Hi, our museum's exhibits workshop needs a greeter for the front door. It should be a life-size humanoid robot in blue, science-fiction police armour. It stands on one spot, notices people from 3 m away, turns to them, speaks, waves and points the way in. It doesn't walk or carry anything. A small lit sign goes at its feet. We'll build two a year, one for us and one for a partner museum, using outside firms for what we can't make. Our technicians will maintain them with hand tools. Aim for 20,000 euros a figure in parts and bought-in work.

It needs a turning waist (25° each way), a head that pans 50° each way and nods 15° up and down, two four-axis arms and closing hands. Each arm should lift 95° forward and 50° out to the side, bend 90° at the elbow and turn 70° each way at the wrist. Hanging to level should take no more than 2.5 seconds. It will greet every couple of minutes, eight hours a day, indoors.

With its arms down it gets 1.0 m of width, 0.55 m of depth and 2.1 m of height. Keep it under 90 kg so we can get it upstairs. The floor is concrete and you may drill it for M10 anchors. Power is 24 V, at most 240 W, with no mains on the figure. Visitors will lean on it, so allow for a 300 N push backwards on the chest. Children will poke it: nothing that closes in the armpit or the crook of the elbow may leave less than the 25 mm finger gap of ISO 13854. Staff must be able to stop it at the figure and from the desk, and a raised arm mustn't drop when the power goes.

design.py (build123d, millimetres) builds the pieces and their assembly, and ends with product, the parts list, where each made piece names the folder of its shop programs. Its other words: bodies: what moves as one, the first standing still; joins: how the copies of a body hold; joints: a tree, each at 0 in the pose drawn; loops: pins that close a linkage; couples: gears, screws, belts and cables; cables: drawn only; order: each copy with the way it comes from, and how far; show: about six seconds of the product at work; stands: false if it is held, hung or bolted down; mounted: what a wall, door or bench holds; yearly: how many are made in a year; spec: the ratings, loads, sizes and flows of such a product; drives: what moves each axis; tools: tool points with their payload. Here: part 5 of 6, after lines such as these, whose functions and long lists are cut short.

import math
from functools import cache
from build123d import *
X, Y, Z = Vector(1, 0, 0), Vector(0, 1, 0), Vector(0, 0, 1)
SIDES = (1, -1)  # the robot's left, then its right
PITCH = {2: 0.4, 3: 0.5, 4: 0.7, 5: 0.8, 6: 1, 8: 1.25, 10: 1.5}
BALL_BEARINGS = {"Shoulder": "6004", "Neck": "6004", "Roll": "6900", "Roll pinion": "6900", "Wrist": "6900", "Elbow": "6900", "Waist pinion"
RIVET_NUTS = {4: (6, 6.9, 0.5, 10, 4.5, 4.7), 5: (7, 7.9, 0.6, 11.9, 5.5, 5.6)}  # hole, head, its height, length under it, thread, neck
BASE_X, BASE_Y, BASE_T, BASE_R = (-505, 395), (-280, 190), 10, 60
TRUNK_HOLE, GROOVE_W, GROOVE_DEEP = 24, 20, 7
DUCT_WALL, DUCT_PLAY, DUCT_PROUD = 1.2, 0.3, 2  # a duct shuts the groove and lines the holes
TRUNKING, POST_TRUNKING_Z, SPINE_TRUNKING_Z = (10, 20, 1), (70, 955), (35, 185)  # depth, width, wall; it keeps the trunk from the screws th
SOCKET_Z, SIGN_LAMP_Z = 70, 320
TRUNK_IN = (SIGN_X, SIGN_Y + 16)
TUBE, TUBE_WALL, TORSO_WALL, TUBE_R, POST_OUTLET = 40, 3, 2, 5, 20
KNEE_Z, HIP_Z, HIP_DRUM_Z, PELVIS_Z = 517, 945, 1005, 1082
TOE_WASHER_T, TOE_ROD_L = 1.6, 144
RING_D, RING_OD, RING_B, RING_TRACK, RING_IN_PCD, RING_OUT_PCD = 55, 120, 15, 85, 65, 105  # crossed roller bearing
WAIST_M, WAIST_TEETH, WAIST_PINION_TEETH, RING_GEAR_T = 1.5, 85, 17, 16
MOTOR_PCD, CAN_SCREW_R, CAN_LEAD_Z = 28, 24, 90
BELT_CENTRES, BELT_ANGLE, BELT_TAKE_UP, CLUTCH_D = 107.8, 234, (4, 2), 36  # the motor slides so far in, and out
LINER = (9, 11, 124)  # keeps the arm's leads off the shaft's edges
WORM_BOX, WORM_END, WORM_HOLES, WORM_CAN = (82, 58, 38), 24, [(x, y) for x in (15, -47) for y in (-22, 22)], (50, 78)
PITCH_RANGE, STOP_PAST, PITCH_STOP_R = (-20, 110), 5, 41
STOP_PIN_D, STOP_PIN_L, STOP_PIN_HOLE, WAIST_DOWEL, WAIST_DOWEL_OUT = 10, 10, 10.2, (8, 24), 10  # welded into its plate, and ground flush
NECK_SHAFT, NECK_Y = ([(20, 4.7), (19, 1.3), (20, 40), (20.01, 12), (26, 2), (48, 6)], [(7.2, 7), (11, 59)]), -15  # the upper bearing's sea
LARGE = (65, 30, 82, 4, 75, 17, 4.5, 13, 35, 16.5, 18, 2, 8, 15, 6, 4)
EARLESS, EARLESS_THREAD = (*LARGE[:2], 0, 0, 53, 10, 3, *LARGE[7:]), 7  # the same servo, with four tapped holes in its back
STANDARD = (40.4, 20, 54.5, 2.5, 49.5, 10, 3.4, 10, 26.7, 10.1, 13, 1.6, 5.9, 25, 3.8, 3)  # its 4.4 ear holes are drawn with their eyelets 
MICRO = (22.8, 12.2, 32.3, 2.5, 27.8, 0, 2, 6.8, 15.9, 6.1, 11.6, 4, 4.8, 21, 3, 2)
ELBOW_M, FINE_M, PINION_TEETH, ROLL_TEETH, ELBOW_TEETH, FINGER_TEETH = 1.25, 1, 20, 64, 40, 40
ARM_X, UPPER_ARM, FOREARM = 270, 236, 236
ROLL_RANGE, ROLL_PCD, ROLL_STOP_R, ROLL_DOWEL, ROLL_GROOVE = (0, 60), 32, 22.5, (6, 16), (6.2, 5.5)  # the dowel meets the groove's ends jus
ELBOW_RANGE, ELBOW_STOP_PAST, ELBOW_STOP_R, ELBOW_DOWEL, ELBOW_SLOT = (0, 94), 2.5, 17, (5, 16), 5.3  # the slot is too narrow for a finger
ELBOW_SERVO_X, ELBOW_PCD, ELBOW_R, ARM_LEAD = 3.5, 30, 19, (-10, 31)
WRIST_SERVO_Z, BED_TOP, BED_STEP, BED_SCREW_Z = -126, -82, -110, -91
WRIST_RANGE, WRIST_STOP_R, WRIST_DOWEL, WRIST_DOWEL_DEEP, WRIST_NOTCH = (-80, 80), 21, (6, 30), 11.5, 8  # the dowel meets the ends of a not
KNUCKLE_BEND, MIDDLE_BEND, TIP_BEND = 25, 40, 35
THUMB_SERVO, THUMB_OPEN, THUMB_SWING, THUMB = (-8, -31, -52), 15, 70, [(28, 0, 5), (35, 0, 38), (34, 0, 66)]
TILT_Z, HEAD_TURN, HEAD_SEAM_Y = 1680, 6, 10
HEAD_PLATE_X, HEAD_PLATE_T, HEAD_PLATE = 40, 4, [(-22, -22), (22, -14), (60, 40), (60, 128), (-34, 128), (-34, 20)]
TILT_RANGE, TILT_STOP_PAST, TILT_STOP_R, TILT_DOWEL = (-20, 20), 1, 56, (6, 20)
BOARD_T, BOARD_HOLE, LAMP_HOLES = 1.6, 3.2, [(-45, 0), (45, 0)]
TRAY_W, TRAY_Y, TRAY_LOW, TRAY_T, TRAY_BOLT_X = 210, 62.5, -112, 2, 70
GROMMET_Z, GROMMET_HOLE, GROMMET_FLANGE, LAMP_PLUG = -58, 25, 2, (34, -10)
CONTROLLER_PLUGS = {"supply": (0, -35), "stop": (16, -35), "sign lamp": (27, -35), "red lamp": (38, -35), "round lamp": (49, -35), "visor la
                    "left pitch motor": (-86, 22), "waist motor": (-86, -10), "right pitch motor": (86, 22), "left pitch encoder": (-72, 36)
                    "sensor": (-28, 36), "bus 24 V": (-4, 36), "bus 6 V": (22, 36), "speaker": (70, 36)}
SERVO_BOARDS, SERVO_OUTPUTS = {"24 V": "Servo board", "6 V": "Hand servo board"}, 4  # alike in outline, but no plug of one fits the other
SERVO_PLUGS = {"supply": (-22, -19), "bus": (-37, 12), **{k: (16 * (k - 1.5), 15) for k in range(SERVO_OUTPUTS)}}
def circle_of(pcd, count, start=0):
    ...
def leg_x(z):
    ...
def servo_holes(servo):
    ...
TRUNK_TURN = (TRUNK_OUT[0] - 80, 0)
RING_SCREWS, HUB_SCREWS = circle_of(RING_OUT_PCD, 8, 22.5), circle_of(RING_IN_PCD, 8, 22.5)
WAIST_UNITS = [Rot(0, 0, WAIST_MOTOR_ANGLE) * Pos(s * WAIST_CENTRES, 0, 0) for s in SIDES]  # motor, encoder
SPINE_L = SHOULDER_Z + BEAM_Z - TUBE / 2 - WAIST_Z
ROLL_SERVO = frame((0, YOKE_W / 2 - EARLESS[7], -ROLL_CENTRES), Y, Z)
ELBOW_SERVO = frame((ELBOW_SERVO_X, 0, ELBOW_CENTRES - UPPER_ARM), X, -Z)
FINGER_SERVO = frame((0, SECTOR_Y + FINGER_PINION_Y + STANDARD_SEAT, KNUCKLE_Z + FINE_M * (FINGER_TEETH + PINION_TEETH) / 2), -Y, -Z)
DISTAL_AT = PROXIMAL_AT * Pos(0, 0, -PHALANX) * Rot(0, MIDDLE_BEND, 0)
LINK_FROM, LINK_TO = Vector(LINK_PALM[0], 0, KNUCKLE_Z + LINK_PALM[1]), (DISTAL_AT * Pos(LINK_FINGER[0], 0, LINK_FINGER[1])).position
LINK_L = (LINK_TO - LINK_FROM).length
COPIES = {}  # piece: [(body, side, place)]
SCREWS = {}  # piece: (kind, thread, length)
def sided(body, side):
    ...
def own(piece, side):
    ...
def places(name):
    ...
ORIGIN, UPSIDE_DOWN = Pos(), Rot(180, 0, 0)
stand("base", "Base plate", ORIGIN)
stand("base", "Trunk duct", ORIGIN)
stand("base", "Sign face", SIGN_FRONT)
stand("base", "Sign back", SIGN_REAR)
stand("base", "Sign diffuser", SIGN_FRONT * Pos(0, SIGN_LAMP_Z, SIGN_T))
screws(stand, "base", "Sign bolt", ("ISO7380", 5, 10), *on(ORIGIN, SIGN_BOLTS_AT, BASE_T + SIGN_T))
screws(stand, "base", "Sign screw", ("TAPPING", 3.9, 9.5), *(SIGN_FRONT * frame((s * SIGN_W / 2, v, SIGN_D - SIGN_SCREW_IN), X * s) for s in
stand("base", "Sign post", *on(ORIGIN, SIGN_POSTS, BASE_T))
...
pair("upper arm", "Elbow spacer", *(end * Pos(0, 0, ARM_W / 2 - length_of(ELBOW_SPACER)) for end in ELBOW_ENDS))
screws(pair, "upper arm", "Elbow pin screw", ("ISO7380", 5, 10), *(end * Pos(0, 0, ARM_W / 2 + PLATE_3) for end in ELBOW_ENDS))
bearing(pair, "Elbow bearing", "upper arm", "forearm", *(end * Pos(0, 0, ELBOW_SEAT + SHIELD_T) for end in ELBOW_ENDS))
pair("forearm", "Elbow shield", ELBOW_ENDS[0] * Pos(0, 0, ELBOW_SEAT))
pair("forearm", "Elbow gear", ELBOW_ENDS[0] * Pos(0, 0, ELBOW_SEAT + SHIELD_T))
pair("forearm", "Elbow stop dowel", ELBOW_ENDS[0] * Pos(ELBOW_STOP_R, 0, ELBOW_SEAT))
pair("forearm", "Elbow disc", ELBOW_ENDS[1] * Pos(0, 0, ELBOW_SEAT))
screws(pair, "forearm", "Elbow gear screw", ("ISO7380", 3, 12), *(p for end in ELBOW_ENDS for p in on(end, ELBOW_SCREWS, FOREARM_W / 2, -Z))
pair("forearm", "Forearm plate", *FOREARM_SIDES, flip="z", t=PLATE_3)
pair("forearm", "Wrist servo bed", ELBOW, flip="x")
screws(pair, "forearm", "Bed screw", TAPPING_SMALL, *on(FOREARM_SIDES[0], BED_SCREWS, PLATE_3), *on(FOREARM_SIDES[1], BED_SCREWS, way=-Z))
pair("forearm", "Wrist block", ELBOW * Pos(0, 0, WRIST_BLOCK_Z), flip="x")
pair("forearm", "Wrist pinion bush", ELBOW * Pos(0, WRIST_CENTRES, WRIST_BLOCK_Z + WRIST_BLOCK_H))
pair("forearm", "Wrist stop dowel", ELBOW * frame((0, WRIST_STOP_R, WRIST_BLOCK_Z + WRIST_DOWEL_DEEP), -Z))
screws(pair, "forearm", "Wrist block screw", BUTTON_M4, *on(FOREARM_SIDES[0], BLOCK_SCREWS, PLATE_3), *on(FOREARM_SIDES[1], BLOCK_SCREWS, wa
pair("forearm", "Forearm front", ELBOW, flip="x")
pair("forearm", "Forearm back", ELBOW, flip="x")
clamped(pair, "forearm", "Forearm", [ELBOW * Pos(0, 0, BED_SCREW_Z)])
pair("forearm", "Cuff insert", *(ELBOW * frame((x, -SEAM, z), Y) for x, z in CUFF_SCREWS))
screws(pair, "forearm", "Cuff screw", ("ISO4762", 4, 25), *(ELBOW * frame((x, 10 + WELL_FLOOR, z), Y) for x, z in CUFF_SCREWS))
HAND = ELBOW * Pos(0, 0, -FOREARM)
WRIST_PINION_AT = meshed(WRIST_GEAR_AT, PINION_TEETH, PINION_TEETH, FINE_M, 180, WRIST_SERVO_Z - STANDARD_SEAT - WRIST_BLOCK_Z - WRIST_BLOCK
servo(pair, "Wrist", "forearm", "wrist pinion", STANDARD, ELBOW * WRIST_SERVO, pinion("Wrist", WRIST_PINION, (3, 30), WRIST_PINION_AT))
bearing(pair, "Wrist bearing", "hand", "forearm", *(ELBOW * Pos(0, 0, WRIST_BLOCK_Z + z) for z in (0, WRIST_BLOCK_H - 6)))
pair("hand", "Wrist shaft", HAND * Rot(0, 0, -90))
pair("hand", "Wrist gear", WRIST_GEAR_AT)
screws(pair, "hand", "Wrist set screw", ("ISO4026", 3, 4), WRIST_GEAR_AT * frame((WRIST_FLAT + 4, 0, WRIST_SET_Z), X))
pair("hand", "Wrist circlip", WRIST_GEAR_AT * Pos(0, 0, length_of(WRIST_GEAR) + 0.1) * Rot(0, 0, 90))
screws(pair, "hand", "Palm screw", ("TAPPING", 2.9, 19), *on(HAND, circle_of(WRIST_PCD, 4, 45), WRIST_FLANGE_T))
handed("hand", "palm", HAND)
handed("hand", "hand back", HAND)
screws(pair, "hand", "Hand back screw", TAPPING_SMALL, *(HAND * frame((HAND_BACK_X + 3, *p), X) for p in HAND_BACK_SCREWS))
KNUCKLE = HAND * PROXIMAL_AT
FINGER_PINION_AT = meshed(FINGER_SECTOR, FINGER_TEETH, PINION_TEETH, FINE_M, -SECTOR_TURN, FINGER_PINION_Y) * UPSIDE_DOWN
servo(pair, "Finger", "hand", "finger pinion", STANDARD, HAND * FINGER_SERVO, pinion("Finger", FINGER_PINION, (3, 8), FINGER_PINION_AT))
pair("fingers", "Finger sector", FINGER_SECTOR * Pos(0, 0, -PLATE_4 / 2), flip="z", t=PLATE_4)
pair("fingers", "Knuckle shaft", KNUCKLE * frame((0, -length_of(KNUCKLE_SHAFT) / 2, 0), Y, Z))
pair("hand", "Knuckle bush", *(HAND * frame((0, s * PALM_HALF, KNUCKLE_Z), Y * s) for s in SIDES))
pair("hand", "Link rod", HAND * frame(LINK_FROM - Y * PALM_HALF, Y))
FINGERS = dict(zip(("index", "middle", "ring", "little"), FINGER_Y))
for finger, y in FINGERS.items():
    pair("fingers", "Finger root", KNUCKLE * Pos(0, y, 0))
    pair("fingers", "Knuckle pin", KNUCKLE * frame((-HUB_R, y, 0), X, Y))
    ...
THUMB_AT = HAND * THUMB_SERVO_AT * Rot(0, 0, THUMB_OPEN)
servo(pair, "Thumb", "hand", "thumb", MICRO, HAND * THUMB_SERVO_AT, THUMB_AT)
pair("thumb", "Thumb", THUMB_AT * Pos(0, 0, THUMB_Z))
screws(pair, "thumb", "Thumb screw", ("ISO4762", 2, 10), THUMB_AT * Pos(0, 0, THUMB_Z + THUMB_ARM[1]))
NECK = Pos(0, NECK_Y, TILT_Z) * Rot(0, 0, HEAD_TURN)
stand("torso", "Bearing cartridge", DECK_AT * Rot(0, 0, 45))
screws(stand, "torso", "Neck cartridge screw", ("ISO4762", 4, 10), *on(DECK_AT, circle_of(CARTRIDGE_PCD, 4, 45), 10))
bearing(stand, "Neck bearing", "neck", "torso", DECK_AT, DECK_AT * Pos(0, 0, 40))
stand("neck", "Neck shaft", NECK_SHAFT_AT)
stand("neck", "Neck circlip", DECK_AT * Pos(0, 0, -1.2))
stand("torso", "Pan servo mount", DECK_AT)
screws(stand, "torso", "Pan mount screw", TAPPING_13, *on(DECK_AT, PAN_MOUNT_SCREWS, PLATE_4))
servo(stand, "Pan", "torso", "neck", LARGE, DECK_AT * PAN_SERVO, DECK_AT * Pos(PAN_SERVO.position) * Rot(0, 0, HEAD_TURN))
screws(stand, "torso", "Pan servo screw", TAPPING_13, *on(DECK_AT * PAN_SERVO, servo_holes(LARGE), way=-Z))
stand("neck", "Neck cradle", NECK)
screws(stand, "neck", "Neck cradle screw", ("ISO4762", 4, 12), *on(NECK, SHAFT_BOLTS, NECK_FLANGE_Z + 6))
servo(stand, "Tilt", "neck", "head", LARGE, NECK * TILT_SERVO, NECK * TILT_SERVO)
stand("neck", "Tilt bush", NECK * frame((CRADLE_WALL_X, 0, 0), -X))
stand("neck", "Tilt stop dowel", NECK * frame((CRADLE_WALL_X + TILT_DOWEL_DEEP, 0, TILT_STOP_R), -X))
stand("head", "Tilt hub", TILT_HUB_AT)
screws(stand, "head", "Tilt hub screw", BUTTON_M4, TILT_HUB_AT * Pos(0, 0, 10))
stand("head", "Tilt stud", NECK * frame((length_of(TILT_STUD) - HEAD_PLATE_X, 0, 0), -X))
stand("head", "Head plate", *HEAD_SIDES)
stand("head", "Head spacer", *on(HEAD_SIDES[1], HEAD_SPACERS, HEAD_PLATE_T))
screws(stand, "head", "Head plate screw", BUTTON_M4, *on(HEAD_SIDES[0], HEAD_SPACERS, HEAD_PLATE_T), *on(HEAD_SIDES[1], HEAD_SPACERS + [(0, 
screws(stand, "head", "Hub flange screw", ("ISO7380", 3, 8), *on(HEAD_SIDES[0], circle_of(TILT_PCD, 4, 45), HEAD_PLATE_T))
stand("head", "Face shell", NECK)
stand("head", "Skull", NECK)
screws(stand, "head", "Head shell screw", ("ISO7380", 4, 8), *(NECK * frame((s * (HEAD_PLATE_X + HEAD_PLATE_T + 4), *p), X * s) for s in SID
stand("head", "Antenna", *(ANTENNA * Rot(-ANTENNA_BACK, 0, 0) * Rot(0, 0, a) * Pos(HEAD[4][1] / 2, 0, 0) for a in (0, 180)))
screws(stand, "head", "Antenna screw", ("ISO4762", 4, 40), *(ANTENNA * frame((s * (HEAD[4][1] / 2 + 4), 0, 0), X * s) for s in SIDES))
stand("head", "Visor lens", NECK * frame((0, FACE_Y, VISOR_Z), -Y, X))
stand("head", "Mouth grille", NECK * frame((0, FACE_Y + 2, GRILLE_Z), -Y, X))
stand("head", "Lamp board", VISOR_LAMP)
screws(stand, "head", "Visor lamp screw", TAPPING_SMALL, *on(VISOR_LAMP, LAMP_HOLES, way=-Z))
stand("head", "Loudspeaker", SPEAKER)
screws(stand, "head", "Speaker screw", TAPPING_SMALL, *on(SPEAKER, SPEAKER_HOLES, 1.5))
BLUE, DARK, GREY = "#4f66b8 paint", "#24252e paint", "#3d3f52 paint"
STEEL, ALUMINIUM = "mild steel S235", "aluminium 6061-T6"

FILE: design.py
MADE = {
    ("PA12", BLUE): ["Instep", "Ankle cover", "Thigh front", "Thigh back", "Lower thigh front", "Lower thigh back", "Shin front", "Shin back", "Knee guard", "Pelvis front", "Pelvis back", "Hip drum", "Chest front", "Chest back", "Shoulder cap",
                     "Forearm front", "Forearm back", "Face shell", "Skull", "Mouth grille", "Antenna"],
    ("PA12", GREY): ["Foot", "Heel", "Toe", "Toe block", "Waist skirt", "Left palm", "Right palm", "Left hand back", "Right hand back", "Finger root", "Finger tip", "Thumb", "Elbow cradle"],
    ("PA12", DARK): ["Joint collar", "Motor can", "Waist core front", "Waist core back", "Shoulder ball", "Roll cradle", "Roll guard", "Elbow guard", "Neck cradle"],
    ("PA12", "grey plastic"): ["Pan servo mount", "Wrist servo bed", "Trunk duct"],
    (STEEL, "#30344a paint"): ["Base plate"],
    (STEEL, DARK): ["Foot flange", "Leg post", "Hip pad", "Turntable", "Spine", "Shoulder beam", "Shoulder plate", "Motor plate", "Neck deck", "Stop pin"],
    ("aluminium 5052-H32", BLUE): ["Sign face", "Sign back", "Chest hatch"],
    ("steel C45", "blackened steel"): ["Ring gear", "Waist pinion", "Shoulder shaft", "Neck shaft", "Roll pin", "Elbow pin", "Roll pinion", "Roll gear", "Elbow pinion", "Elbow gear", "Finger sector", "Wrist shaft", "Tilt stud",
                                       "Wrist pinion", "Wrist gear", "Finger pinion", "Finger link"],
    ("alloy steel 42CrMo4", "blackened steel"): ["Knuckle shaft", "Link rod"],
    (ALUMINIUM, "aluminium"): ["Pelvis bridge", "Bearing riser", "Waist hub", "Bearing cartridge", "Shoulder spacer", "Roll cap", "Elbow spacer", "Tilt hub", "Head plate", "Forearm plate", "Wrist block", "Sign post", "Pinion bracket"],
    (ALUMINIUM, "black anodised"): ["Shoulder yoke", "Left arm cheek", "Right arm cheek", "Left gear cheek", "Right gear cheek", "Arm plate", "Elbow disc", "Elbow shield"],
    ("aluminium 5052-H32", "aluminium"): ["Electronics tray"],
    ("acrylic", "#f0d8ff plastic"): ["Visor lens", "Round lamp window"],
    ("acrylic", "#4a20ff plastic"): ["Sign diffuser"],
    ("acrylic", "#d01418 plastic"): ["Red window"],
    ("acrylic", "#1c1418 plastic"): ["Sensor window"],  # passes infrared
    ("FR4", "green"): ["Controller board", "Servo board", "Hand servo board", "Lamp board"],
}


def thread(d, points, z0, z1, male=False, pitch=None):
    return [{"male": male, "d": d, "pitch": pitch or PITCH[d], "from": [*p, z0], "to": [*p, z1]} for p in points]


def unit(name, material, finish, grams, threads=()):
    return {"bought": name, "material": material, "finish": finish, "grams": grams, **({"threads": threads} if threads else {})}


CENTRE = [(0, 0)]
BUS = "two sockets, torque and angle limits, reports position and current"

SERVOS = [
    (LARGE, f"serial bus servo 24 V, 65 x 30, tapped back, steel gears, 270 deg, 14.7 N m and 4 A at stall, with potentiometer, {BUS}", 170, 2.2, ("Roll",)),
    (LARGE, f"serial bus servo 24 V, 65 x 30, steel gears, 270 deg, 14.7 N m and 4 A at stall, with potentiometer, {BUS}", 170, 2.2, ("Elbow", "Tilt")),
    (LARGE, f"serial bus servo 24 V, 65 x 30, steel gears, 180 deg between its end stops, 14.7 N m and 4 A at stall, with potentiometer, {BUS}", 170, 2.2, ("Pan",)),
    (STANDARD, f"serial bus servo 6 V, standard case 65 g, 180 deg between its end stops, 3.2 N m, with potentiometer, {BUS}", 63.8, 1.2, ("Wrist",)),
    (STANDARD, f"serial bus servo 6 V, standard case 60 g, 180 deg, 2 N m, with potentiometer, {BUS}", 58.8, 1.2, ("Finger",)),
    (MICRO, "serial bus servo 6 V, micro case 13 g, metal gears, 0.18 N m, with potentiometer, stall cut-off, reports position and current", 12.4, 0.6, ("Thumb",)),
]
ROLLER_BEARING, WAIST_MOTOR = "bolted crossed roller bearing 55 x 120 x 15, static 29.5 kN", "planetary gear motor 36 mm, 24 V, 60 rpm, 3 N m, with suppression capacitor"
WAIST_ENCODER, PITCH_ENCODER = "absolute magnetic encoder 36 mm, 360 deg, 5 V analogue", "magnetic encoder ring and reader 41, bore 20, absolute, 5 V analogue"
WORM_MOTOR, STOP_NAME, SOCKET_NAME = "worm gear motor 24 V 30 rpm, 6 N m, 82 x 58, keyed shaft 10 mm, with suppression capacitor", "latching red mushroom stop switch for a 22 mm hole, 1 NC, 3 A", "GX20 panel socket, 4 pins, 10 A"
START_NAME = "momentary push button for a 16 mm hole, 1 NO, 2 A"
UNIT_THREADS = thread(3, circle_of(MOTOR_PCD, 4, 45), 0, -7)
BOUGHT = {
    **{name: {"bought": f"TAPPING {d}x{length}" if kind == "TAPPING" else f"{kind} M{d}x{length} with thread lock"} for name, (kind, d, length) in SCREWS.items()},
    **{name: {"bought": "INSERT M4x8"} for name in COPIES if name.endswith(" insert")},
    **{f"{name} bearing {ring} ring": {"bought": "BEARING " + size} for name, size in BALL_BEARINGS.items() for ring in ("inner", "outer")},
    **{name + " servo": unit(text, "aluminium and pa6", "black plastic", case, thread(3, servo_holes(EARLESS), -EARLESS[8], EARLESS_THREAD - EARLESS[8]) * (name == "Roll")) for _, text, case, _, names in SERVOS for name in names},
    **{name + " servo output": unit(text, "steel", "steel", grams, thread(size[15], CENTRE, top := size[7] + size[11] + size[14] + (size is MICRO), top - min(size[14] + 1.5, 7.5) - 0.5 * (size is MICRO)))
       for size, text, _, grams, names in SERVOS for name in names},
    "Foot cover screw": {"bought": "ISO4762 M4x16 with thread lock", "finish": "chrome"},
    "Sign standoff": {"bought": "STANDOFF M3x10"},
    "Board standoff": {"bought": "STANDOFF M3x10"},
    "Toe rod": {"bought": f"ROD M8x{TOE_ROD_L}"},
    "Toe washer": {"bought": "ISO7089 M8"},
    "Roll pinion washer": unit("large washer ISO 7093 M4, 4.3 x 12 x 1", "zinc steel", "zinc steel", 0.8),
    "Toe nut": {"bought": "DIN1587 M8", "finish": "chrome"},
    "Finger pin": {"bought": "ISO2338 3x16"},
    "Link pin": {"bought": "ISO2338 3x8"},
    "Knuckle pin": unit("slotted spring pin ISO 8752 3 x 14, heavy duty", "spring steel", "blackened spring steel", 0.48),
    "Wrist circlip": {**unit("shaft circlip DIN 471 10 x 1, groove 9.6 x 1.1", "spring steel", "blackened spring steel", 0.4), "flexible": True},
    **{name + " circlip": {**unit("shaft circlip DIN 471 20 x 1.2, groove 19 x 1.3", "spring steel", "blackened spring steel", 1.308), "flexible": True} for name in ("Shoulder", "Neck")},
    "Shoulder key": unit("parallel key DIN 6885-3 A 6 x 4 x 36", "steel C45", "steel", 6.5),
    "Motor key": unit("parallel key DIN6885 A 3 x 3 x 16, steel C45", "steel C45", "steel", 1.1),
    "Shaft liner": unit(f"rigid PVC tube 11 x 9, {LINER[2]} long", "pvc", "black plastic", 5.4),
    "Tray spacer": unit("aluminium spacer 4.3 x 8 x 40", "aluminium", "aluminium", 4),
    "Head spacer": unit("hexagon standoff M4 x 80, female-female, 7 across flats", "aluminium", "aluminium", 8.5, thread(4, CENTRE, 0, 10) + thread(4, CENTRE, 2 * HEAD_PLATE_X, 2 * HEAD_PLATE_X - 10)),
    **dict.fromkeys(("Tilt bush", "Knuckle bush", "Elbow pinion bush", "Wrist pinion bush"), unit("flanged plain bush 8 x 10 x 5.5, flange 15, plastic", "pom", "grey plastic", 0.4)),
    **{name + " stop dowel": unit(f"hardened dowel pin {d} m6 x {length}, steel, ISO 8734", "hardened steel, 60 HRC", "ground steel", grams)
       for name, (d, length), grams in (("Waist", WAIST_DOWEL, 9.5), ("Roll", ROLL_DOWEL, 3.5), ("Elbow", ELBOW_DOWEL, 2.4), ("Wrist", WRIST_DOWEL, 6.6), ("Tilt", TILT_DOWEL, 4.4))},
    **{name + " rivet nut": unit(f"blind rivet nut M{m}, reduced head, sheet 0.5-3, steel", "zinc steel", "zinc steel", grams, thread(m, CENTRE, RIVET_NUTS[m][4] - RIVET_NUTS[m][3], -RIVET_NUTS[m][3]))
       for name, m, grams in (("Post", 5, 1.64), ("Beam", 4, 1.1))},
    "Waist bearing outer ring": unit(ROLLER_BEARING, "bearing steel", "ground steel", 631),
    "Waist bearing inner ring": unit(ROLLER_BEARING, "bearing steel", "ground steel", 369, thread(5, HUB_SCREWS, RING_B, 0)),
    "Waist motor": unit(WAIST_MOTOR, "steel and zinc", "steel", 397, UNIT_THREADS),
    "Waist motor shaft": unit(WAIST_MOTOR, "steel C45", "steel", 11.4),
    "Waist encoder": unit(WAIST_ENCODER, "aluminium", "aluminium", 80, UNIT_THREADS),
    "Waist encoder shaft": unit(WAIST_ENCODER, "stainless steel", "steel", 11.4),
    "Pitch motor": unit(WORM_MOTOR, "zinc alloy", "zinc alloy", 900, thread(5, WORM_HOLES, 0, -10)),
    "Pitch motor shaft": unit(WORM_MOTOR, "steel", "steel", 25),
    "Motor pulley": unit("timing pulley HTD 5M, 20 teeth, 15 mm belt, bore 10, keyway, on a friction torque limiter set to 7 N m", "steel and aluminium", "steel", 140,
                         [{"male": False, "d": 4, "pitch": 0.7, "from": [CLUTCH_D / 2, 0, 4], "to": [6.4, 0, 4]}]),  # drawn as one piece, as it only slips when the arm is forced
    "Shoulder pulley": unit("timing pulley HTD 5M, 60 teeth, 15 mm belt, bore 20, keyway, no flanges", "aluminium", "aluminium", 300, thread(5, [(PITCH_STOP_R, 0)], 30, 20)),
    "Pitch belt": unit("timing belt HTD 5M, 15 wide, endless, 425 long, 85 teeth", "rubber", "black rubber", 23),
    "Encoder ring": unit(PITCH_ENCODER, "steel", "blackened steel", 105),
    "Encoder reader": unit(PITCH_ENCODER, "zinc", "zinc", 32),
    **dict.fromkeys(("Tray grommet", "Beam grommet"), {**unit("rubber grommet for a 25 mm hole, 25 x 19, 2 mm panel", "rubber", "black rubber", 2.99), "flexible": True}),
    "Post grommet": {**unit("rubber grommet for a 20 mm hole, 20 x 15, 3 mm panel", "rubber", "black rubber", 2.17), "flexible": True},
    "Waist hose": unit("flexible conduit 20 mm", "pvc", "#b8bcb8 plastic", 26),
    "Loudspeaker": unit("speech loudspeaker, 66 square, 8 ohm, 5 W", "steel", "black paint", 180),
    "Presence sensor": unit("infrared time-of-flight presence sensor module 5 V, 4 m", "fr4", "black plastic", 8),
    "Converter 6 V": unit("potted DC converter 24 V to 6 V, 15 A", "aluminium", "aluminium", 280),
    "Supply socket": unit(SOCKET_NAME, "zinc alloy", "nickel", 14, thread(20, CENTRE, 0, -13, True, 1)),
    "Socket nut": unit(SOCKET_NAME, "brass", "nickel", 2.5, thread(20, CENTRE, 0, 2, pitch=1)),
    "Supply plug": unit("GX20 cable plug, 4 pins, 10 A", "zinc alloy", "nickel", 26, thread(20, CENTRE, -6, -13, pitch=1)),
    "Main fuse holder": unit("in-line blade fuse holder with cap, 32 V, with a 10 A fuse", "pvc", "black plastic", 20),
    "Desk stop button": unit("latching red mushroom stop switch in a desk box, 1 NC, 3 A", "pa6", "red plastic", 130),
    **{name + " trunking": unit(f"self-adhesive PVC mini trunking 20 x 10, {high - low} long", "pvc", "grey plastic", grams) for name, (low, high), grams in (("Post", POST_TRUNKING_Z, 69), ("Spine", SPINE_TRUNKING_Z, 12))},
    "Stop button": unit(STOP_NAME, "pa6", "red plastic", 28, thread(22, CENTRE, 0, 12, True, 1.5)),
    "Stop button nut": unit(STOP_NAME, "pa6", "black plastic", 2, thread(22, CENTRE, 0, 6, pitch=1.5)),
    "Start button": unit(START_NAME, "stainless steel", "stainless steel", 12, thread(16, CENTRE, 0, 14, True, 1)),
    "Start button nut": unit(START_NAME, "brass", "nickel", 2.5, thread(16, CENTRE, 0, 3, pitch=1)),
    "Stop button contacts": unit(STOP_NAME, "pa6", "black plastic", 18),
}


def copies(name, side=None, body=None):
    return [f"{name}-{k + 1}" for k, (b, s, _) in enumerate(COPIES[name]) if side in (None, s) and body in (None, b)]


def one(name, side=None, body=None):
    return copies(name, side, body and sided(body, side))[0]


def point(place, p=(0, 0, 0), side=1):
    v = (place * Pos(*p)).position
    return [round(v.X * side, 3), round(v.Y, 3), round(v.Z, 3)]


def hinge(name, parent, child, place, axis, span=None, side=0):
    """The axis is that of the robot's left; on its right the joint is the mirror image."""
    s = side or 1
    name, parent, child = (sided(word, side) if side else word for word in (name, parent, child))
    return {"name": name, "type": "hinge", "on": parent, "moves": child, "at": point(place, side=s), "axis": [axis.X, s * axis.Y, s * axis.Z], **({"range": list(span)} if span else {})}


BODIES = {"base": []}
for name, rows in COPIES.items():
    for k, (body, _, _) in enumerate(rows):
        BODIES.setdefault(body, []).append(f"{name}-{k + 1}")

# Hips, knees, ankles and toes are rigid. Each range is the controller's, whose program must also keep the hands off the body: some combinations of angles reach it.
JOINTS = [
    {**hinge("waist", "base", "torso", WAIST, Z, (-30, 30)), "after": {sided("shoulder roll", s): 10 for s in SIDES}},  # the hands leave the thighs first
    hinge("waist pinion", "torso", "waist pinion", WAIST * WAIST_UNITS[0], Z),
    hinge("encoder pinion", "torso", "encoder pinion", WAIST * WAIST_UNITS[1], Z),
    hinge("neck pan", "torso", "neck", NECK, Z, (-60 - HEAD_TURN, 60 - HEAD_TURN)),
    hinge("neck tilt", "neck", "head", NECK, Plane(NECK).x_dir, TILT_RANGE),
]
COUPLES = [{"follows": name, "drive": "waist", "ratio": WAIST_TEETH / WAIST_PINION_TEETH, "between": [*copies("Waist pinion", body=name), "Ring gear-1"]} for name in ("waist pinion", "encoder pinion")]
# N m: waist 3 x 5 and pitch 6 x 3, less 5%; roll 14.7 x 3.2, elbow 14.7 x 2, wrist 3.2 x 1 and fingers 2 x 2 at stall, of which a third or less is rated.
# There are no holding brakes: the worms hold the pitch, and without power a resistor lets roll and elbow sink slowly onto their stops.
DRIVES = [
    {"joint": "waist", "by": ["Waist motor-1", "Waist motor shaft-1"], "rated": 10, "peak": 14, "speed": 20},
    {"joint": "neck pan", "by": ["Pan servo-1", "Pan servo output-1"], "rated": 2, "peak": 6, "speed": 90},
    {"joint": "neck tilt", "by": ["Tilt servo-1", "Tilt servo output-1"], "rated": 2.5, "peak": 6, "speed": 60},
]
LOOPS = []
for s in SIDES:
    JOINTS += [
        hinge("shoulder pitch", "torso", "shoulder", ARM, -X, PITCH_RANGE, s),
        hinge("pitch pulley", "torso", "pitch pulley", WORM_AT, -X, side=s),
        hinge("shoulder roll", "shoulder", "upper arm", ARM, -Y, ROLL_RANGE, s),
        hinge("roll pinion", "upper arm", "roll pinion", ROLL_PINION_AT, -Y, side=s),
        hinge("elbow", "upper arm", "forearm", ELBOW, -X, ELBOW_RANGE, s),
        hinge("elbow pinion", "upper arm", "elbow pinion", ELBOW_PINION_AT, -X, side=s),
        {**hinge("wrist", "forearm", "hand", HAND, Z, WRIST_RANGE, s), "after": {sided("shoulder roll", s): 10}},
        hinge("wrist pinion", "forearm", "wrist pinion", WRIST_PINION_AT, Z, side=s),
        {**hinge("fingers", "hand", "fingers", KNUCKLE, Y, (-KNUCKLE_BEND, 80 - KNUCKLE_BEND), s), "after": {sided("shoulder roll", s): 10}},
        hinge("finger pinion", "hand", "finger pinion", FINGER_PINION_AT, Y, side=s),
        hinge("thumb", "hand", "thumb", THUMB_AT, -Z, (0, THUMB_SWING), s),
    ]
    for finger, y in FINGERS.items():
        JOINTS += [hinge(finger + " finger", "fingers", finger + " finger", HAND * DISTAL_AT * Pos(0, y, 0), Y, side=s), hinge(finger + " link", "hand", finger + " link", HAND * Pos(LINK_FROM + Y * y), Y, side=s)]
        LOOPS.append({"between": [sided(finger + " link", s), sided(finger + " finger", s)], "at": point(HAND, LINK_TO + Y * y, s), "axis": [0, 1, 0]})
    COUPLES.append({"follows": sided("pitch pulley", s), "drive": sided("shoulder pitch", s), "between": [one("Motor pulley", s), one("Shoulder pulley", s)], "belt": one("Pitch belt", s)})
    for piece, joint, gear, teeth in (("Roll pinion", "shoulder roll", "Roll gear", ROLL_TEETH), ("Elbow pinion", "elbow", "Elbow gear", -ELBOW_TEETH),
                                      ("Wrist pinion", "wrist", "Wrist gear", -PINION_TEETH), ("Finger pinion", "fingers", "Finger sector", -FINGER_TEETH)):
        COUPLES.append({"follows": sided(piece.lower(), s), "drive": sided(joint, s), "ratio": teeth / PINION_TEETH, "between": [one(piece, s), one(gear, s)]})
    for joint, motor, moving, rated, peak, speed in (("shoulder pitch", "Pitch motor", " shaft", 15, 17, 45), ("shoulder roll", "Roll servo", " output", 15, 25, 45), ("elbow", "Elbow servo", " output", 5, 8, 60),
                                                     ("wrist", "Wrist servo", " output", 1, 2.5, 90), ("fingers", "Finger servo", " output", 1, 2, 80), ("thumb", "Thumb servo", " output", 0.06, 0.18, 90)):
        DRIVES.append({"joint": sided(joint, s), "by": [one(motor, s), one(motor + moving, s)], "rated": rated, "peak": peak, "speed": speed})


def joined(how, first, second, side=None):
    """Each copy of the first with the second's copy on its side, or copy by copy where there are as many."""
    a, b = copies(first, side), copies(second, side)
    return [[x, y, how] for x, y in zip(a, b if len(a) == len(b) else b * len(a))]


def all_joined(how, *pairs, side=None):
    return [join for first, second in pairs for join in joined(how, first, second, side)]


# MIG fillets, and plug welds on the stop pins
JOINS = all_joined("weld", ("Spine", "Turntable"), ("Spine", "Shoulder beam"), ("Shoulder plate", "Shoulder beam"), ("Motor plate", "Shoulder beam"), ("Shoulder plate", "Neck deck"),
                   ("Leg post", "Foot flange"), ("Leg post", "Hip pad")) + joined("weld", "Stop pin", "Turntable", 0)
# Panes, hose and duct in neutral silicone; the grille and the shafts' liners in epoxy; the trunking by its adhesive back, once the tubes are coated
JOINS += all_joined("glue", ("Sign diffuser", "Sign face"), ("Red window", "Chest front"), ("Round lamp window", "Chest front"), ("Sensor window", "Chest front"), ("Visor lens", "Face shell"),
                    ("Mouth grille", "Face shell"), ("Waist hose", "Waist core front"), ("Shaft liner", "Shoulder shaft"), ("Trunk duct", "Base plate"), ("Spine trunking", "Spine"))
JOINS += [["Post trunking-1", one("Leg post", -1), "glue"]]
JOINS += all_joined("crimp", ("Post rivet nut", "Leg post"), ("Beam rivet nut", "Shoulder beam"))
JOINS += all_joined("press", ("Sign standoff", "Sign back"), ("Board standoff", "Electronics tray"), ("Waist stop dowel", "Ring gear"), ("Tilt bush", "Neck cradle"), ("Tilt stop dowel", "Neck cradle"),
                    ("Elbow stop dowel", "Elbow gear"), ("Wrist stop dowel", "Wrist block"), ("Wrist pinion bush", "Wrist block"), ("Finger pin", "Finger root"), ("Link pin", "Finger tip"),
                    ("Knuckle pin", "Finger root")) + [["Neck bearing inner ring-2", "Neck shaft-1", "press"]]
JOINS += all_joined("press", ("Pelvis insert", "Pelvis front"), ("Core insert", "Waist core front"), ("Hatch insert", "Chest back"), ("Collar insert", "Joint collar"))

for s in SIDES:
    JOINS += all_joined("press", ("Foot insert", "Foot"), ("Foot cover insert", "Foot"), ("Thigh insert", "Thigh front"), ("Lower thigh insert", "Lower thigh front"), ("Shin insert", "Shin front"),
                        ("Forearm insert", "Forearm front"), ("Cuff insert", "Forearm front"), side=s)
    JOINS += joined("weld", "Stop pin", "Shoulder plate", s) + [[one("Elbow pinion bush", s), one("Arm plate", s), "press"]]
    JOINS += all_joined("press", ("Link rod", own("palm", s)), ("Knuckle bush", own("palm", s)), ("Knuckle pin", "Knuckle shaft"), ("Roll stop dowel", own("gear cheek", s)), side=s)


# ---------------------------------------------------------------- order of assembly
def put(pieces, way, travel=100, **more):
    return [{"put": pieces, "from": [round(v, 5) for v in way], "travel": travel, **more}]


def carry(pieces, *moves):
    return [{"put": pieces, "path": [[round(v, 3) for v in move] for move in moves]}]


def group(name, *steps):
    return [{"group": name, "steps": sum(steps, [])}]


def axial(name, side=None, body=None, pick=slice(None), way=1, travel=30, mate=None):
    """Each copy goes in along its own axis, the parallel ones in one step; a mate is the other part of the same unit."""
    ways = {}
    for copy in copies(name, side, body)[pick]:
        number = copy.rsplit("-", 1)[1]
        axis = Plane(places(name)[int(number) - 1]).z_dir * way
        ways.setdefault(tuple(round(v, 5) + 0 for v in axis), []).extend([copy] + [f"{mate}-{number}"] * bool(mate))
    return [step for axis, pieces in ways.items() for step in put(pieces, axis, travel)]


def first(*pieces):
    return [{"put": list(pieces)}]


def rings(name, side=None, pick=slice(None), way=1):
    return axial(name + " bearing inner ring", side, pick=pick, way=way, mate=name + " bearing outer ring")


def servo_steps(name, side=None, way=1):
    """A servo goes into its seat, and is screwed down by its ears, or the earless one by its back."""
    return axial(name + " servo", side, way=way, travel=50, mate=name + " servo output") + axial(name + " servo screw", side)


def pinion_steps(name, side):
    return axial(name + " pinion", side, travel=15) + axial(name + " pinion screw", side, travel=40)


FIRST, SECOND = slice(0, 1), slice(1, 2)


def hand_steps(s):
    out, finger_way, name = X * s, Vector(point(Pos((LINK_TO - LINK_FROM) / LINK_L), side=s)), sided("", s)
    steps = first(own("palm", s) + "-1")
    steps += group(name + "finger drive", first(one("Finger servo", s), one("Finger servo output", s)), pinion_steps("Finger", s)) + put([f"@{name}finger drive"], out, 50)
    steps += group(name + "thumb drive", first(one("Thumb servo", s), one("Thumb servo output", s)), axial("Thumb", s), axial("Thumb screw", s, travel=35)) + put([f"@{name}thumb drive"], out, 60)
    steps += carry(copies("Finger sector", s), -Z * 2.5, out * 45) + put([own("hand back", s) + "-1"], out, 30) + axial("Hand back screw", s)
    for k, finger in enumerate(FINGERS):
        root, pin, tip, link, link_pin = (copies(piece, s)[k] for piece in ("Finger root", "Finger pin", "Finger tip", "Finger link", "Link pin"))
        steps += group(f"{name}{finger} tip", first(tip), put([link], -finger_way, 20), put([link_pin], Y, 20))
        steps += group(f"{name}{finger} finger", first(root), put([f"@{name}{finger} tip"], finger_way, 70), put([pin], Y, 20)) + put([f"@{name}{finger} finger"], finger_way, 30)
    steps += axial("Knuckle bush", s) + put(copies("Knuckle shaft", s), Y, 100) + axial("Knuckle pin", s, travel=25) + put(copies("Link rod", s), Y, 100)
    return steps + axial("Wrist shaft", s) + axial("Palm screw", s)


def forearm_steps(s):
    name = sided("", s)
    steps = first(one("Wrist block", s)) + rings("Wrist", s, FIRST, -1) + rings("Wrist", s, SECOND) + axial("Wrist pinion bush", s) + axial("Wrist stop dowel", s)
    steps += group(name + "hand", hand_steps(s)) + put([f"@{name}hand"], -Z, 80) + axial("Wrist gear", s) + axial("Wrist circlip", s, travel=10) + axial("Wrist set screw", s)
    plates = []
    for k, (carrier, way) in enumerate((("Elbow gear", X * s), ("Elbow disc", -X * s))):
        shield = axial("Elbow stop dowel", s) + put(copies("Elbow shield", s), -way, 20) if k == 0 else []
        plates.append(group(name + carrier.lower(), first(one(carrier, s)), shield, rings("Elbow", s, slice(k, k + 1)), put([copies("Forearm plate", s)[k]], -way, 20), axial("Elbow gear screw", s, pick=slice(3 * k, 3 * k + 3)))
                      + put([f"@{name}{carrier.lower()}"], way, 30) + axial("Wrist block screw", s, pick=slice(2 * k, 2 * k + 2)))
    steps += plates[0] + group(name + "wrist drive", first(one("Wrist servo bed", s)), servo_steps("Wrist", s), pinion_steps("Wrist", s)) + carry([f"@{name}wrist drive"], Z * 10, Y * 70)
    return steps + plates[1] + axial("Bed screw", s)


def arm_steps(s):
    name, out = sided("", s), X * s
    steps = first(one("Elbow cradle", s)) + servo_steps("Elbow", s) + pinion_steps("Elbow", s)
    steps += group(name + "forearm", forearm_steps(s)) + put([f"@{name}forearm"], -Z, 50) + axial("Elbow pin", s, travel=70) + axial("Elbow spacer", s) + put([copies("Arm plate", s)[1]], -out, 20)
    steps += group(name + "roll drive", first(one("Roll cradle", s)), servo_steps("Roll", s), axial("Roll pinion", s, travel=15)) + put([f"@{name}roll drive"], out, 70)
    steps += group(name + "cheek", first(one(own("arm cheek", s))), rings("Roll", s, FIRST, -1)) + put([f"@{name}cheek"], out, 70)
    steps += group(name + "outer plate", first(one("Arm plate", s)), axial("Elbow pinion bush", s), axial("Elbow guard", s, way=-1), axial("Elbow guard screw", s)) + put([f"@{name}outer plate"], out, 30)
    return steps + axial("Elbow pin screw", s) + axial("Cradle screw", s) + axial("Cheek screw", s)


def roll_steps(s):
    """The arm slides onto the roll pin from the front, and its gear case is built up behind."""
    name = sided("", s)
    steps = axial("Roll pin", s, way=-1, travel=80) + group(name + "arm", arm_steps(s)) + put([f"@{name}arm"], -Y, 90) + axial("Roll cap", s, pick=FIRST) + axial("Roll cap screw", s, pick=FIRST)
    steps += axial("Roll guard", s) + axial("Roll gear", s) + axial("Roll gear screw", s, travel=40)
    steps += group(name + "gear cheek", first(one(own("gear cheek", s))), rings("Roll", s, SECOND, -1), rings("Roll pinion", s, way=-1), axial("Roll stop dowel", s)) + put([f"@{name}gear cheek"], Y, 30)
    steps += axial("Roll pinion washer", s) + axial("Roll pinion screw", s)
    return steps + axial("Roll guard screw", s) + axial("Roll cap", s, pick=SECOND) + axial("Roll cap screw", s, pick=SECOND) + axial("Gear cheek screw", s, travel=15)


def shoulder_steps(s):
    name, out, cartridge = sided("", s), X * s, one("Bearing cartridge", s)
    steps = carry([one("Pitch motor", s), one("Pitch motor shaft", s)], -out * 36, -Y * 100) + axial("Pitch motor screw", s, travel=60) + axial("Motor key", s, travel=8) + axial("Motor pulley", s, travel=45) + axial("Pulley set screw", s)
    steps += group(name + "shoulder pulley", first(one("Shoulder pulley", s)), axial("Pitch stop screw", s)) + put([f"@{name}shoulder pulley"], Y, 130)
    steps += put(copies("Encoder ring", s), Y, 100)
    steps += group(name + "yoke", first(one("Shoulder yoke", s)), put(copies("Shoulder shaft", s), -out, 20), axial("Yoke screw", s), put(copies("Shaft liner", s), -out, 130))
    steps += group(name + "shoulder", first(cartridge), rings("Shoulder", s, FIRST, -1), rings("Shoulder", s, SECOND), put([f"@{name}yoke"], out, 120), put(copies("Shoulder spacer", s), -out, 60), axial("Shoulder key", s))
    steps += put([f"@{name}shoulder"], out, 80) + axial("Cartridge screw", s) + put(copies("Shoulder circlip", s), -out, 20)
    # With the motor slid in, the belt has 7 to spare: it goes over the shaft's end and the small pulley's flange, slides onto the large one, and is drawn tight in the motor's slots.
    steps += [{"put": copies("Pitch belt", s), "in_place": "wound"}]
    return steps + put(copies("Encoder reader", s), -out, 30) + axial("Reader screw", s)


def shells(name, side, screw, front="front"):
    """Inserts go into the front half, which is then put on from the front; the back half and its screws are added by the caller."""
    label = sided(name.lower(), side) if side else name.lower()
    return group(label, first(one(f"{name} {front}".strip(), side)), screw) + put(["@" + label], -Y, 150)


ORDER = first("Trunk duct-1") + axial("Base plate")
for s in SIDES:
    trunking = carry(["Post trunking-1"], -Plane(RIGHT_LEG).x_dir * 12, -Plane(RIGHT_LEG).z_dir * POST_TRUNKING_Z[1]) if s < 0 else []
    ORDER += group(sided("leg", s), first(one("Foot flange", s)), put(copies("Leg post", s), Z, 20), put(copies("Hip pad", s), Z, 20), axial("Post rivet nut", s), trunking) + put(["@" + sided("leg", s)], Z, 30)
ORDER += axial("Post grommet", travel=15) + axial("Foot bolt") + axial("Pelvis bridge") + axial("Bridge screw") + axial("Bearing riser") + rings("Waist") + axial("Ring gear") + axial("Ring screw", travel=90) + axial("Waist stop dowel") + axial("Waist hub")
TORSO_STEPS = first("Turntable-1") + axial("Spine") + axial("Shoulder beam") + put(copies("Motor plate"), -Y, 130) + [step for s in SIDES for step in put(copies("Shoulder plate", s), X * s, 20)] + axial("Neck deck")
TORSO_STEPS += axial("Stop pin", travel=12) + axial("Beam rivet nut") + axial("Beam grommet", travel=15) + carry(["Spine trunking-1"], -X * 13, -Z * 200)
for k, (name, unit_at) in enumerate(zip(("Waist motor", "Waist encoder"), WAIST_UNITS)):
    TORSO_STEPS += carry([name + "-1", name + " shaft-1", f"Motor can-{k + 1}"], Z * 28, unit_at.position)
TORSO_STEPS += axial("Waist unit screw") + axial("Can screw") + axial("Waist pinion", way=-1) + axial("Pinion set screw")
TORSO_STEPS += group("pinion bracket", first("Pinion bracket-1"), rings("Waist pinion")) + put(["@pinion bracket"], -Z, 40) + axial("Bracket screw") + axial("Waist skirt", way=-1, travel=50) + axial("Skirt screw")
ORDER += group("torso frame", TORSO_STEPS) + put(["@torso frame"], Z, 50) + [step for k, s in enumerate(SIDES) for step in carry(copies("Hub screw")[4 * k:4 * k + 4], Z * 50, Y * 120 * s)]
ORDER += shoulder_steps(1) + shoulder_steps(-1)
ORDER += group("neck bearing", first(*copies("Bearing cartridge", 0)), rings("Neck", pick=FIRST, way=-1), rings("Neck", pick=SECOND), axial("Neck shaft", travel=70), axial("Neck circlip", way=-1))
ORDER += put(["@neck bearing"], Z, 30) + axial("Neck cartridge screw") + group("pan drive", first("Pan servo mount-1"), servo_steps("Pan", way=-1)) + carry(["@pan drive"], -Z * 20, -Y * 150) + axial("Pan mount screw")
ORDER += axial("Neck cradle") + axial("Neck cradle screw", travel=110) + servo_steps("Tilt") + axial("Tilt bush") + axial("Tilt stop dowel")
ORDER += group("tray", first("Electronics tray-1"), axial("Tray grommet"), axial("Board standoff", way=-1), axial("Controller board"), axial("Servo board"), axial("Hand servo board"), axial("Board screw"), axial("Converter 6 V"), axial("Converter screw"))
ORDER += put(["@tray"], Y, 80) + axial("Tray screw") + put(copies("Tray spacer"), -Z, 40) + axial("Tray bolt", travel=65)
ORDER += axial("Tilt hub") + axial("Tilt hub screw") + axial("Tilt stud", way=1) + axial("Head plate", pick=FIRST) + axial("Hub flange screw") + axial("Head spacer", way=-1) + axial("Head plate", pick=SECOND, way=-1) + axial("Head plate screw")
ORDER += group("face", first("Face shell-1"), axial("Visor lens"), axial("Mouth grille"), axial("Lamp board", body="head", way=-1), axial("Visor lamp screw"), axial("Loudspeaker"), axial("Speaker screw"))
ORDER += put(["@face"], -Plane(NECK).y_dir, 120) + put(["Skull-1"], Plane(NECK).y_dir, 120) + axial("Head shell screw")
ORDER += [step for k, s in enumerate(SIDES) for step in put([f"Antenna-{k + 1}"], Plane(NECK).x_dir * s, 30)] + axial("Antenna screw", travel=50)
for s in SIDES:
    name = sided("", s)
    for k, collar in enumerate(copies("Joint collar", s)):
        ORDER += group(f"{name}collar {k + 1}", first(collar), axial("Collar insert", s, pick=slice(k, k + 1), travel=70)) + put([f"@{name}collar {k + 1}"], -Y, 80)
    ORDER += axial("Collar screw", s, travel=60)
    toes = [step for piece in ("Toe", "Toe block") for copy, at in zip(copies(piece, s), SIDES) for step in put([copy], X * at * s, 60)]
    covers = put(copies("Instep", s), -Y + Z, 60) + put(copies("Ankle cover", s), Z, 50) + axial("Foot cover screw", s)
    ORDER += shells("Foot", s, axial("Foot insert", s) + axial("Foot cover insert", s) + covers + toes + axial("Toe rod", s, travel=150) + axial("Toe washer", s) + axial("Toe nut", s), "") + put(copies("Heel", s), Y, 120) + axial("Foot screw", s, travel=70)
    for piece, more in (("Shin", put(copies("Knee guard", s), -Y, 20) + axial("Knee guard screw", s, travel=70)), ("Lower thigh", []), ("Thigh", [])):
        ORDER += shells(piece, s, axial(piece + " insert", s) + more) + put(copies(piece + " back", s), Y, 120) + axial(piece + " screw", s, travel=110)
ORDER += shells("Pelvis", None, axial("Pelvis insert"))
ORDER += group("pelvis back", first("Pelvis back-1"), axial("Stop button", way=-1), axial("Stop button nut"), axial("Stop button contacts"), axial("Start button", way=-1), axial("Start button nut"))
ORDER += put(["@pelvis back"], Y, 150) + axial("Pelvis screw", travel=130) + axial("Hip drum", travel=80) + axial("Hip drum screw", travel=80)
ORDER += shells("Waist core", None, axial("Core insert")) + put(["Waist core back-1"], Y, 150) + axial("Core screw", travel=130) + carry(["Waist hose-1"], -X * 13, -Y * 100)
ORDER += shells("Chest", None, axial("Red window") + axial("Round lamp window") + axial("Sensor window") + axial("Lamp board", body="torso", way=-1) + axial("Chest board screw") + axial("Presence sensor", way=-1) + axial("Sensor screw"))
ORDER += group("chest back", first("Chest back-1"), axial("Hatch insert")) + put(["@chest back"], Y, 150) + axial("Chest screw") + axial("Chest hatch") + axial("Hatch screw")
for s in SIDES:
    ORDER += put(copies("Shoulder ball", s), X * s, 140) + axial("Shoulder cover screw", s) + put(copies("Shoulder cap", s), Z, 60) + axial("Shoulder cap screw", s, travel=70)
    ORDER += roll_steps(s)
    ORDER += shells("Forearm", s, axial("Forearm insert", s) + axial("Cuff insert", s)) + put(copies("Forearm back", s), Y, 100) + axial("Forearm screw", s, travel=80) + axial("Cuff screw", s, travel=50)
ORDER += group("sign", first("Sign back-1"), axial("Sign standoff", way=-1), axial("Lamp board", body="base"), axial("Sign lamp screw"), axial("Supply socket"), axial("Socket nut", way=-1))
ORDER += put(["@sign"], Z, 30) + axial("Sign bolt") + axial("Sign post") + axial("Sign post bolt", travel=70)
ORDER += group("sign face", first("Sign face-1"), axial("Sign diffuser")) + put(["@sign face"], -Y, 80) + axial("Sign screw") + axial("Sign post screw") + axial("Supply plug", way=-1) + axial("Main fuse holder") + axial("Desk stop button")


# ---------------------------------------------------------------- cables
def route(body, *points, place=ORIGIN):
    return [(body, (place * Pos(*p)).position) for p in points]


def chest(*points):
    return route("torso", *points, place=CHEST)


def on_side(way, s):
    return [(sided(body, s), Vector(s * p.X, p.Y, p.Z)) for body, p in way]


def runs(way, k):
    """The directions into and out of a corner."""
    near = [p for _, p in way[max(k - 1, 0):k + 2]]
    return (near[1] - near[0]).normalized(), (near[-1] - near[-2]).normalized()


def beside(way, across):
    """The same way at an offset, which turns with each bend."""
    out = []
    for k, (body, p) in enumerate(way):
        u, v = runs(way, k)
        corner = across - u * (across.dot(u + v) / u.dot(u + v))
        across = corner - v * corner.dot(v)
        out.append((body, p + corner))
    return out


def cable(d, way, finish="black rubber"):
    """Straight runs, with each corner rounded at a little over three diameters."""
    through = []
    for k, (body, p) in enumerate(way):
        u, v = runs(way, k)
        back = 3.2 * d * math.tan(math.radians(u.get_angle(v)) / 2)
        for at, along in ((p - u * back, u), (p + v * back, v)) if back > 0.5 else ((p, u + v),):
            through.append([body, [round(c, 2) for c in at], [round(c, 4) for c in along.normalized()]])
    return {"d": d, "finish": finish, "through": through}


LEAD_Y, PLUG_H = 100, 7  # leads run behind the boards, and drop into upright plugs


def plug(name, rail=None):
    """The last two corners of a lead to the controller, or to a rail's servo board."""
    at, (u, v) = (places(SERVO_BOARDS[rail])[0], SERVO_PLUGS[name]) if rail else (places("Controller board")[0], CONTROLLER_PLUGS[name])
    end = (at * Pos(u, v, BOARD_T + PLUG_H)).position
    return [("torso", Vector(end.X, LEAD_Y, end.Z)), ("torso", end)]


def grommet(x, z):
    return chest((x, 24, GROMMET_Z + z), (x, LEAD_Y, GROMMET_Z + z))


def round_tray(s, z):
    return chest((s * (TRAY_W / 2 + 5), 44, z), (s * (TRAY_W / 2 + 5), LEAD_Y, z))


def lamp_lead(body, place, reach):
    return route(body, (*LAMP_PLUG, BOARD_T + 2.5), (LAMP_PLUG[0], LAMP_PLUG[1] - reach, BOARD_T + 2.5), place=place)


GROOVE_WAY, GROOVE_Z = (Vector(TRUNK_TURN) - Vector(TRUNK_IN)).normalized(), (GROOVE_DEEP + DUCT_WALL) / 2
IN_POST, IN_SPINE, IN_HUB = TUBE / 2 - TUBE_WALL - TRUNKING[0] / 2, TUBE / 2 - TORSO_WALL - TRUNKING[0] / 2, 7  # from the middle
TRUNK_DOWN = tuple(Vector(TRUNK_IN) - GROOVE_WAY * 5)[:2]
LEG_WAY = route("base", (*TRUNK_DOWN, BASE_T + SOCKET_Z), (*TRUNK_DOWN, GROOVE_Z), (*TRUNK_TURN, GROOVE_Z),
                *[(x - leg_x(z), 0, z) for x, z in ((3, GROOVE_Z), (IN_POST, POST_TRUNKING_Z[0] - 3), (IN_POST, POST_TRUNKING_Z[1] + 3), (3, HIP_DRUM_Z))])
TRUNK = (LEG_WAY + route("base", (IN_HUB, 0, HIP_DRUM_Z)) + route("torso", (IN_HUB, 0, 5), (IN_SPINE, 0, SPINE_TRUNKING_Z[0] - 5), (IN_SPINE, 0, SPINE_TRUNKING_Z[1] + 4), (5, 0, SPINE_L + 5), place=WAIST)
         + chest((5, 0, GROMMET_Z), (5, LEAD_Y, GROMMET_Z)))
DESK_WAY = beside(TRUNK, Z.cross(GROOVE_WAY) * -4.6)
DESK_LOW, DESK_HIGH = DESK_WAY[:len(LEG_WAY)], DESK_WAY[len(LEG_WAY):]
ARM_WAY = (chest((114, LEAD_Y, -64), (114, 42, -64), (62, 0, -64), (62, 0, 0)) + route("shoulder", (-33, 0, 0), (-33, 0, -20), place=ARM)
           + route("upper arm", (-26, 3, -60), *[(x, ARM_LEAD[1], z) for x, z in ((-26, -84), (22, -84), (22, -115))], (*ARM_LEAD, -115), (*ARM_LEAD, 48 - UPPER_ARM), (ARM_LEAD[0], 68, 14 - UPPER_ARM), place=ARM)
           + route("forearm", (-9, 26, -2), place=ELBOW))
ROLL_SOCKETS_Z, FINGER_SOCKETS_Z = (servo.position.Z + way * (size[0] - size[9]) for servo, size, way in ((ROLL_SERVO, EARLESS, -1), (FINGER_SERVO, STANDARD, 1)))
HEAVY_LEAD, LIGHT_LEAD, POWER_LEAD = 4, 3.5, 5  # 3 x 0.5, 3 x 0.34 and flat 2 x 1.5 mm2
ARM_LEAD_ENDS = {  # servo: rail, output, diameter, place in the bundle, corners shared with it, and the rest of its way
    "Roll": ("24 V", 0, HEAVY_LEAD, (0, 0, 2.1), 7, route("upper arm", (-28.5, 10, -124), (-2, 10, -124), (-2, 10, ROLL_SOCKETS_Z), place=ARM)),
    "Wrist": ("6 V", 0, LIGHT_LEAD, (1.8, 0, -1.4), len(ARM_WAY), route("forearm", (-7, 26, -60), (-13, 26, BED_TOP), (-8, 26, WRIST_SERVO_Z + STANDARD[8]), place=ELBOW)),
    "Finger": ("6 V", 1, LIGHT_LEAD, (-1.8, 0, -1.4), len(ARM_WAY), route("forearm", (-11, 26, -48), (-11, -26, -70), (-11, -26, -106), (0, -26, WRIST_SERVO_Z - 12), (0, 1, WRIST_SERVO_Z - 12), place=ELBOW)
               + route("hand", (0, 0, -30), (0, 12, -56), (0, 12, FINGER_SOCKETS_Z), place=HAND)),
}
LINK_LEADS = [  # from one servo's second socket to the next servo
    (HEAVY_LEAD, route("upper arm", (6, 0, ROLL_SOCKETS_Z), (6, 0, -108), (-25, 0, -126), (-25, 0, ELBOW_SERVO.position.Z + LARGE[0] - LARGE[9]), place=ARM)),
    (LIGHT_LEAD, route("hand", (-6, 0, FINGER_SOCKETS_Z), (-6, 0, -44), (-6, THUMB_SERVO[1] + MICRO[0] - MICRO[9], -44), place=HAND)),
]
NECK_WAY = chest((0, LEAD_Y, 58), (0, 72, 93), (0, 29, 93)) + route("torso", (0, 44, -56), (0, 72, -22), place=Pos(0, NECK_Y, TILT_Z))
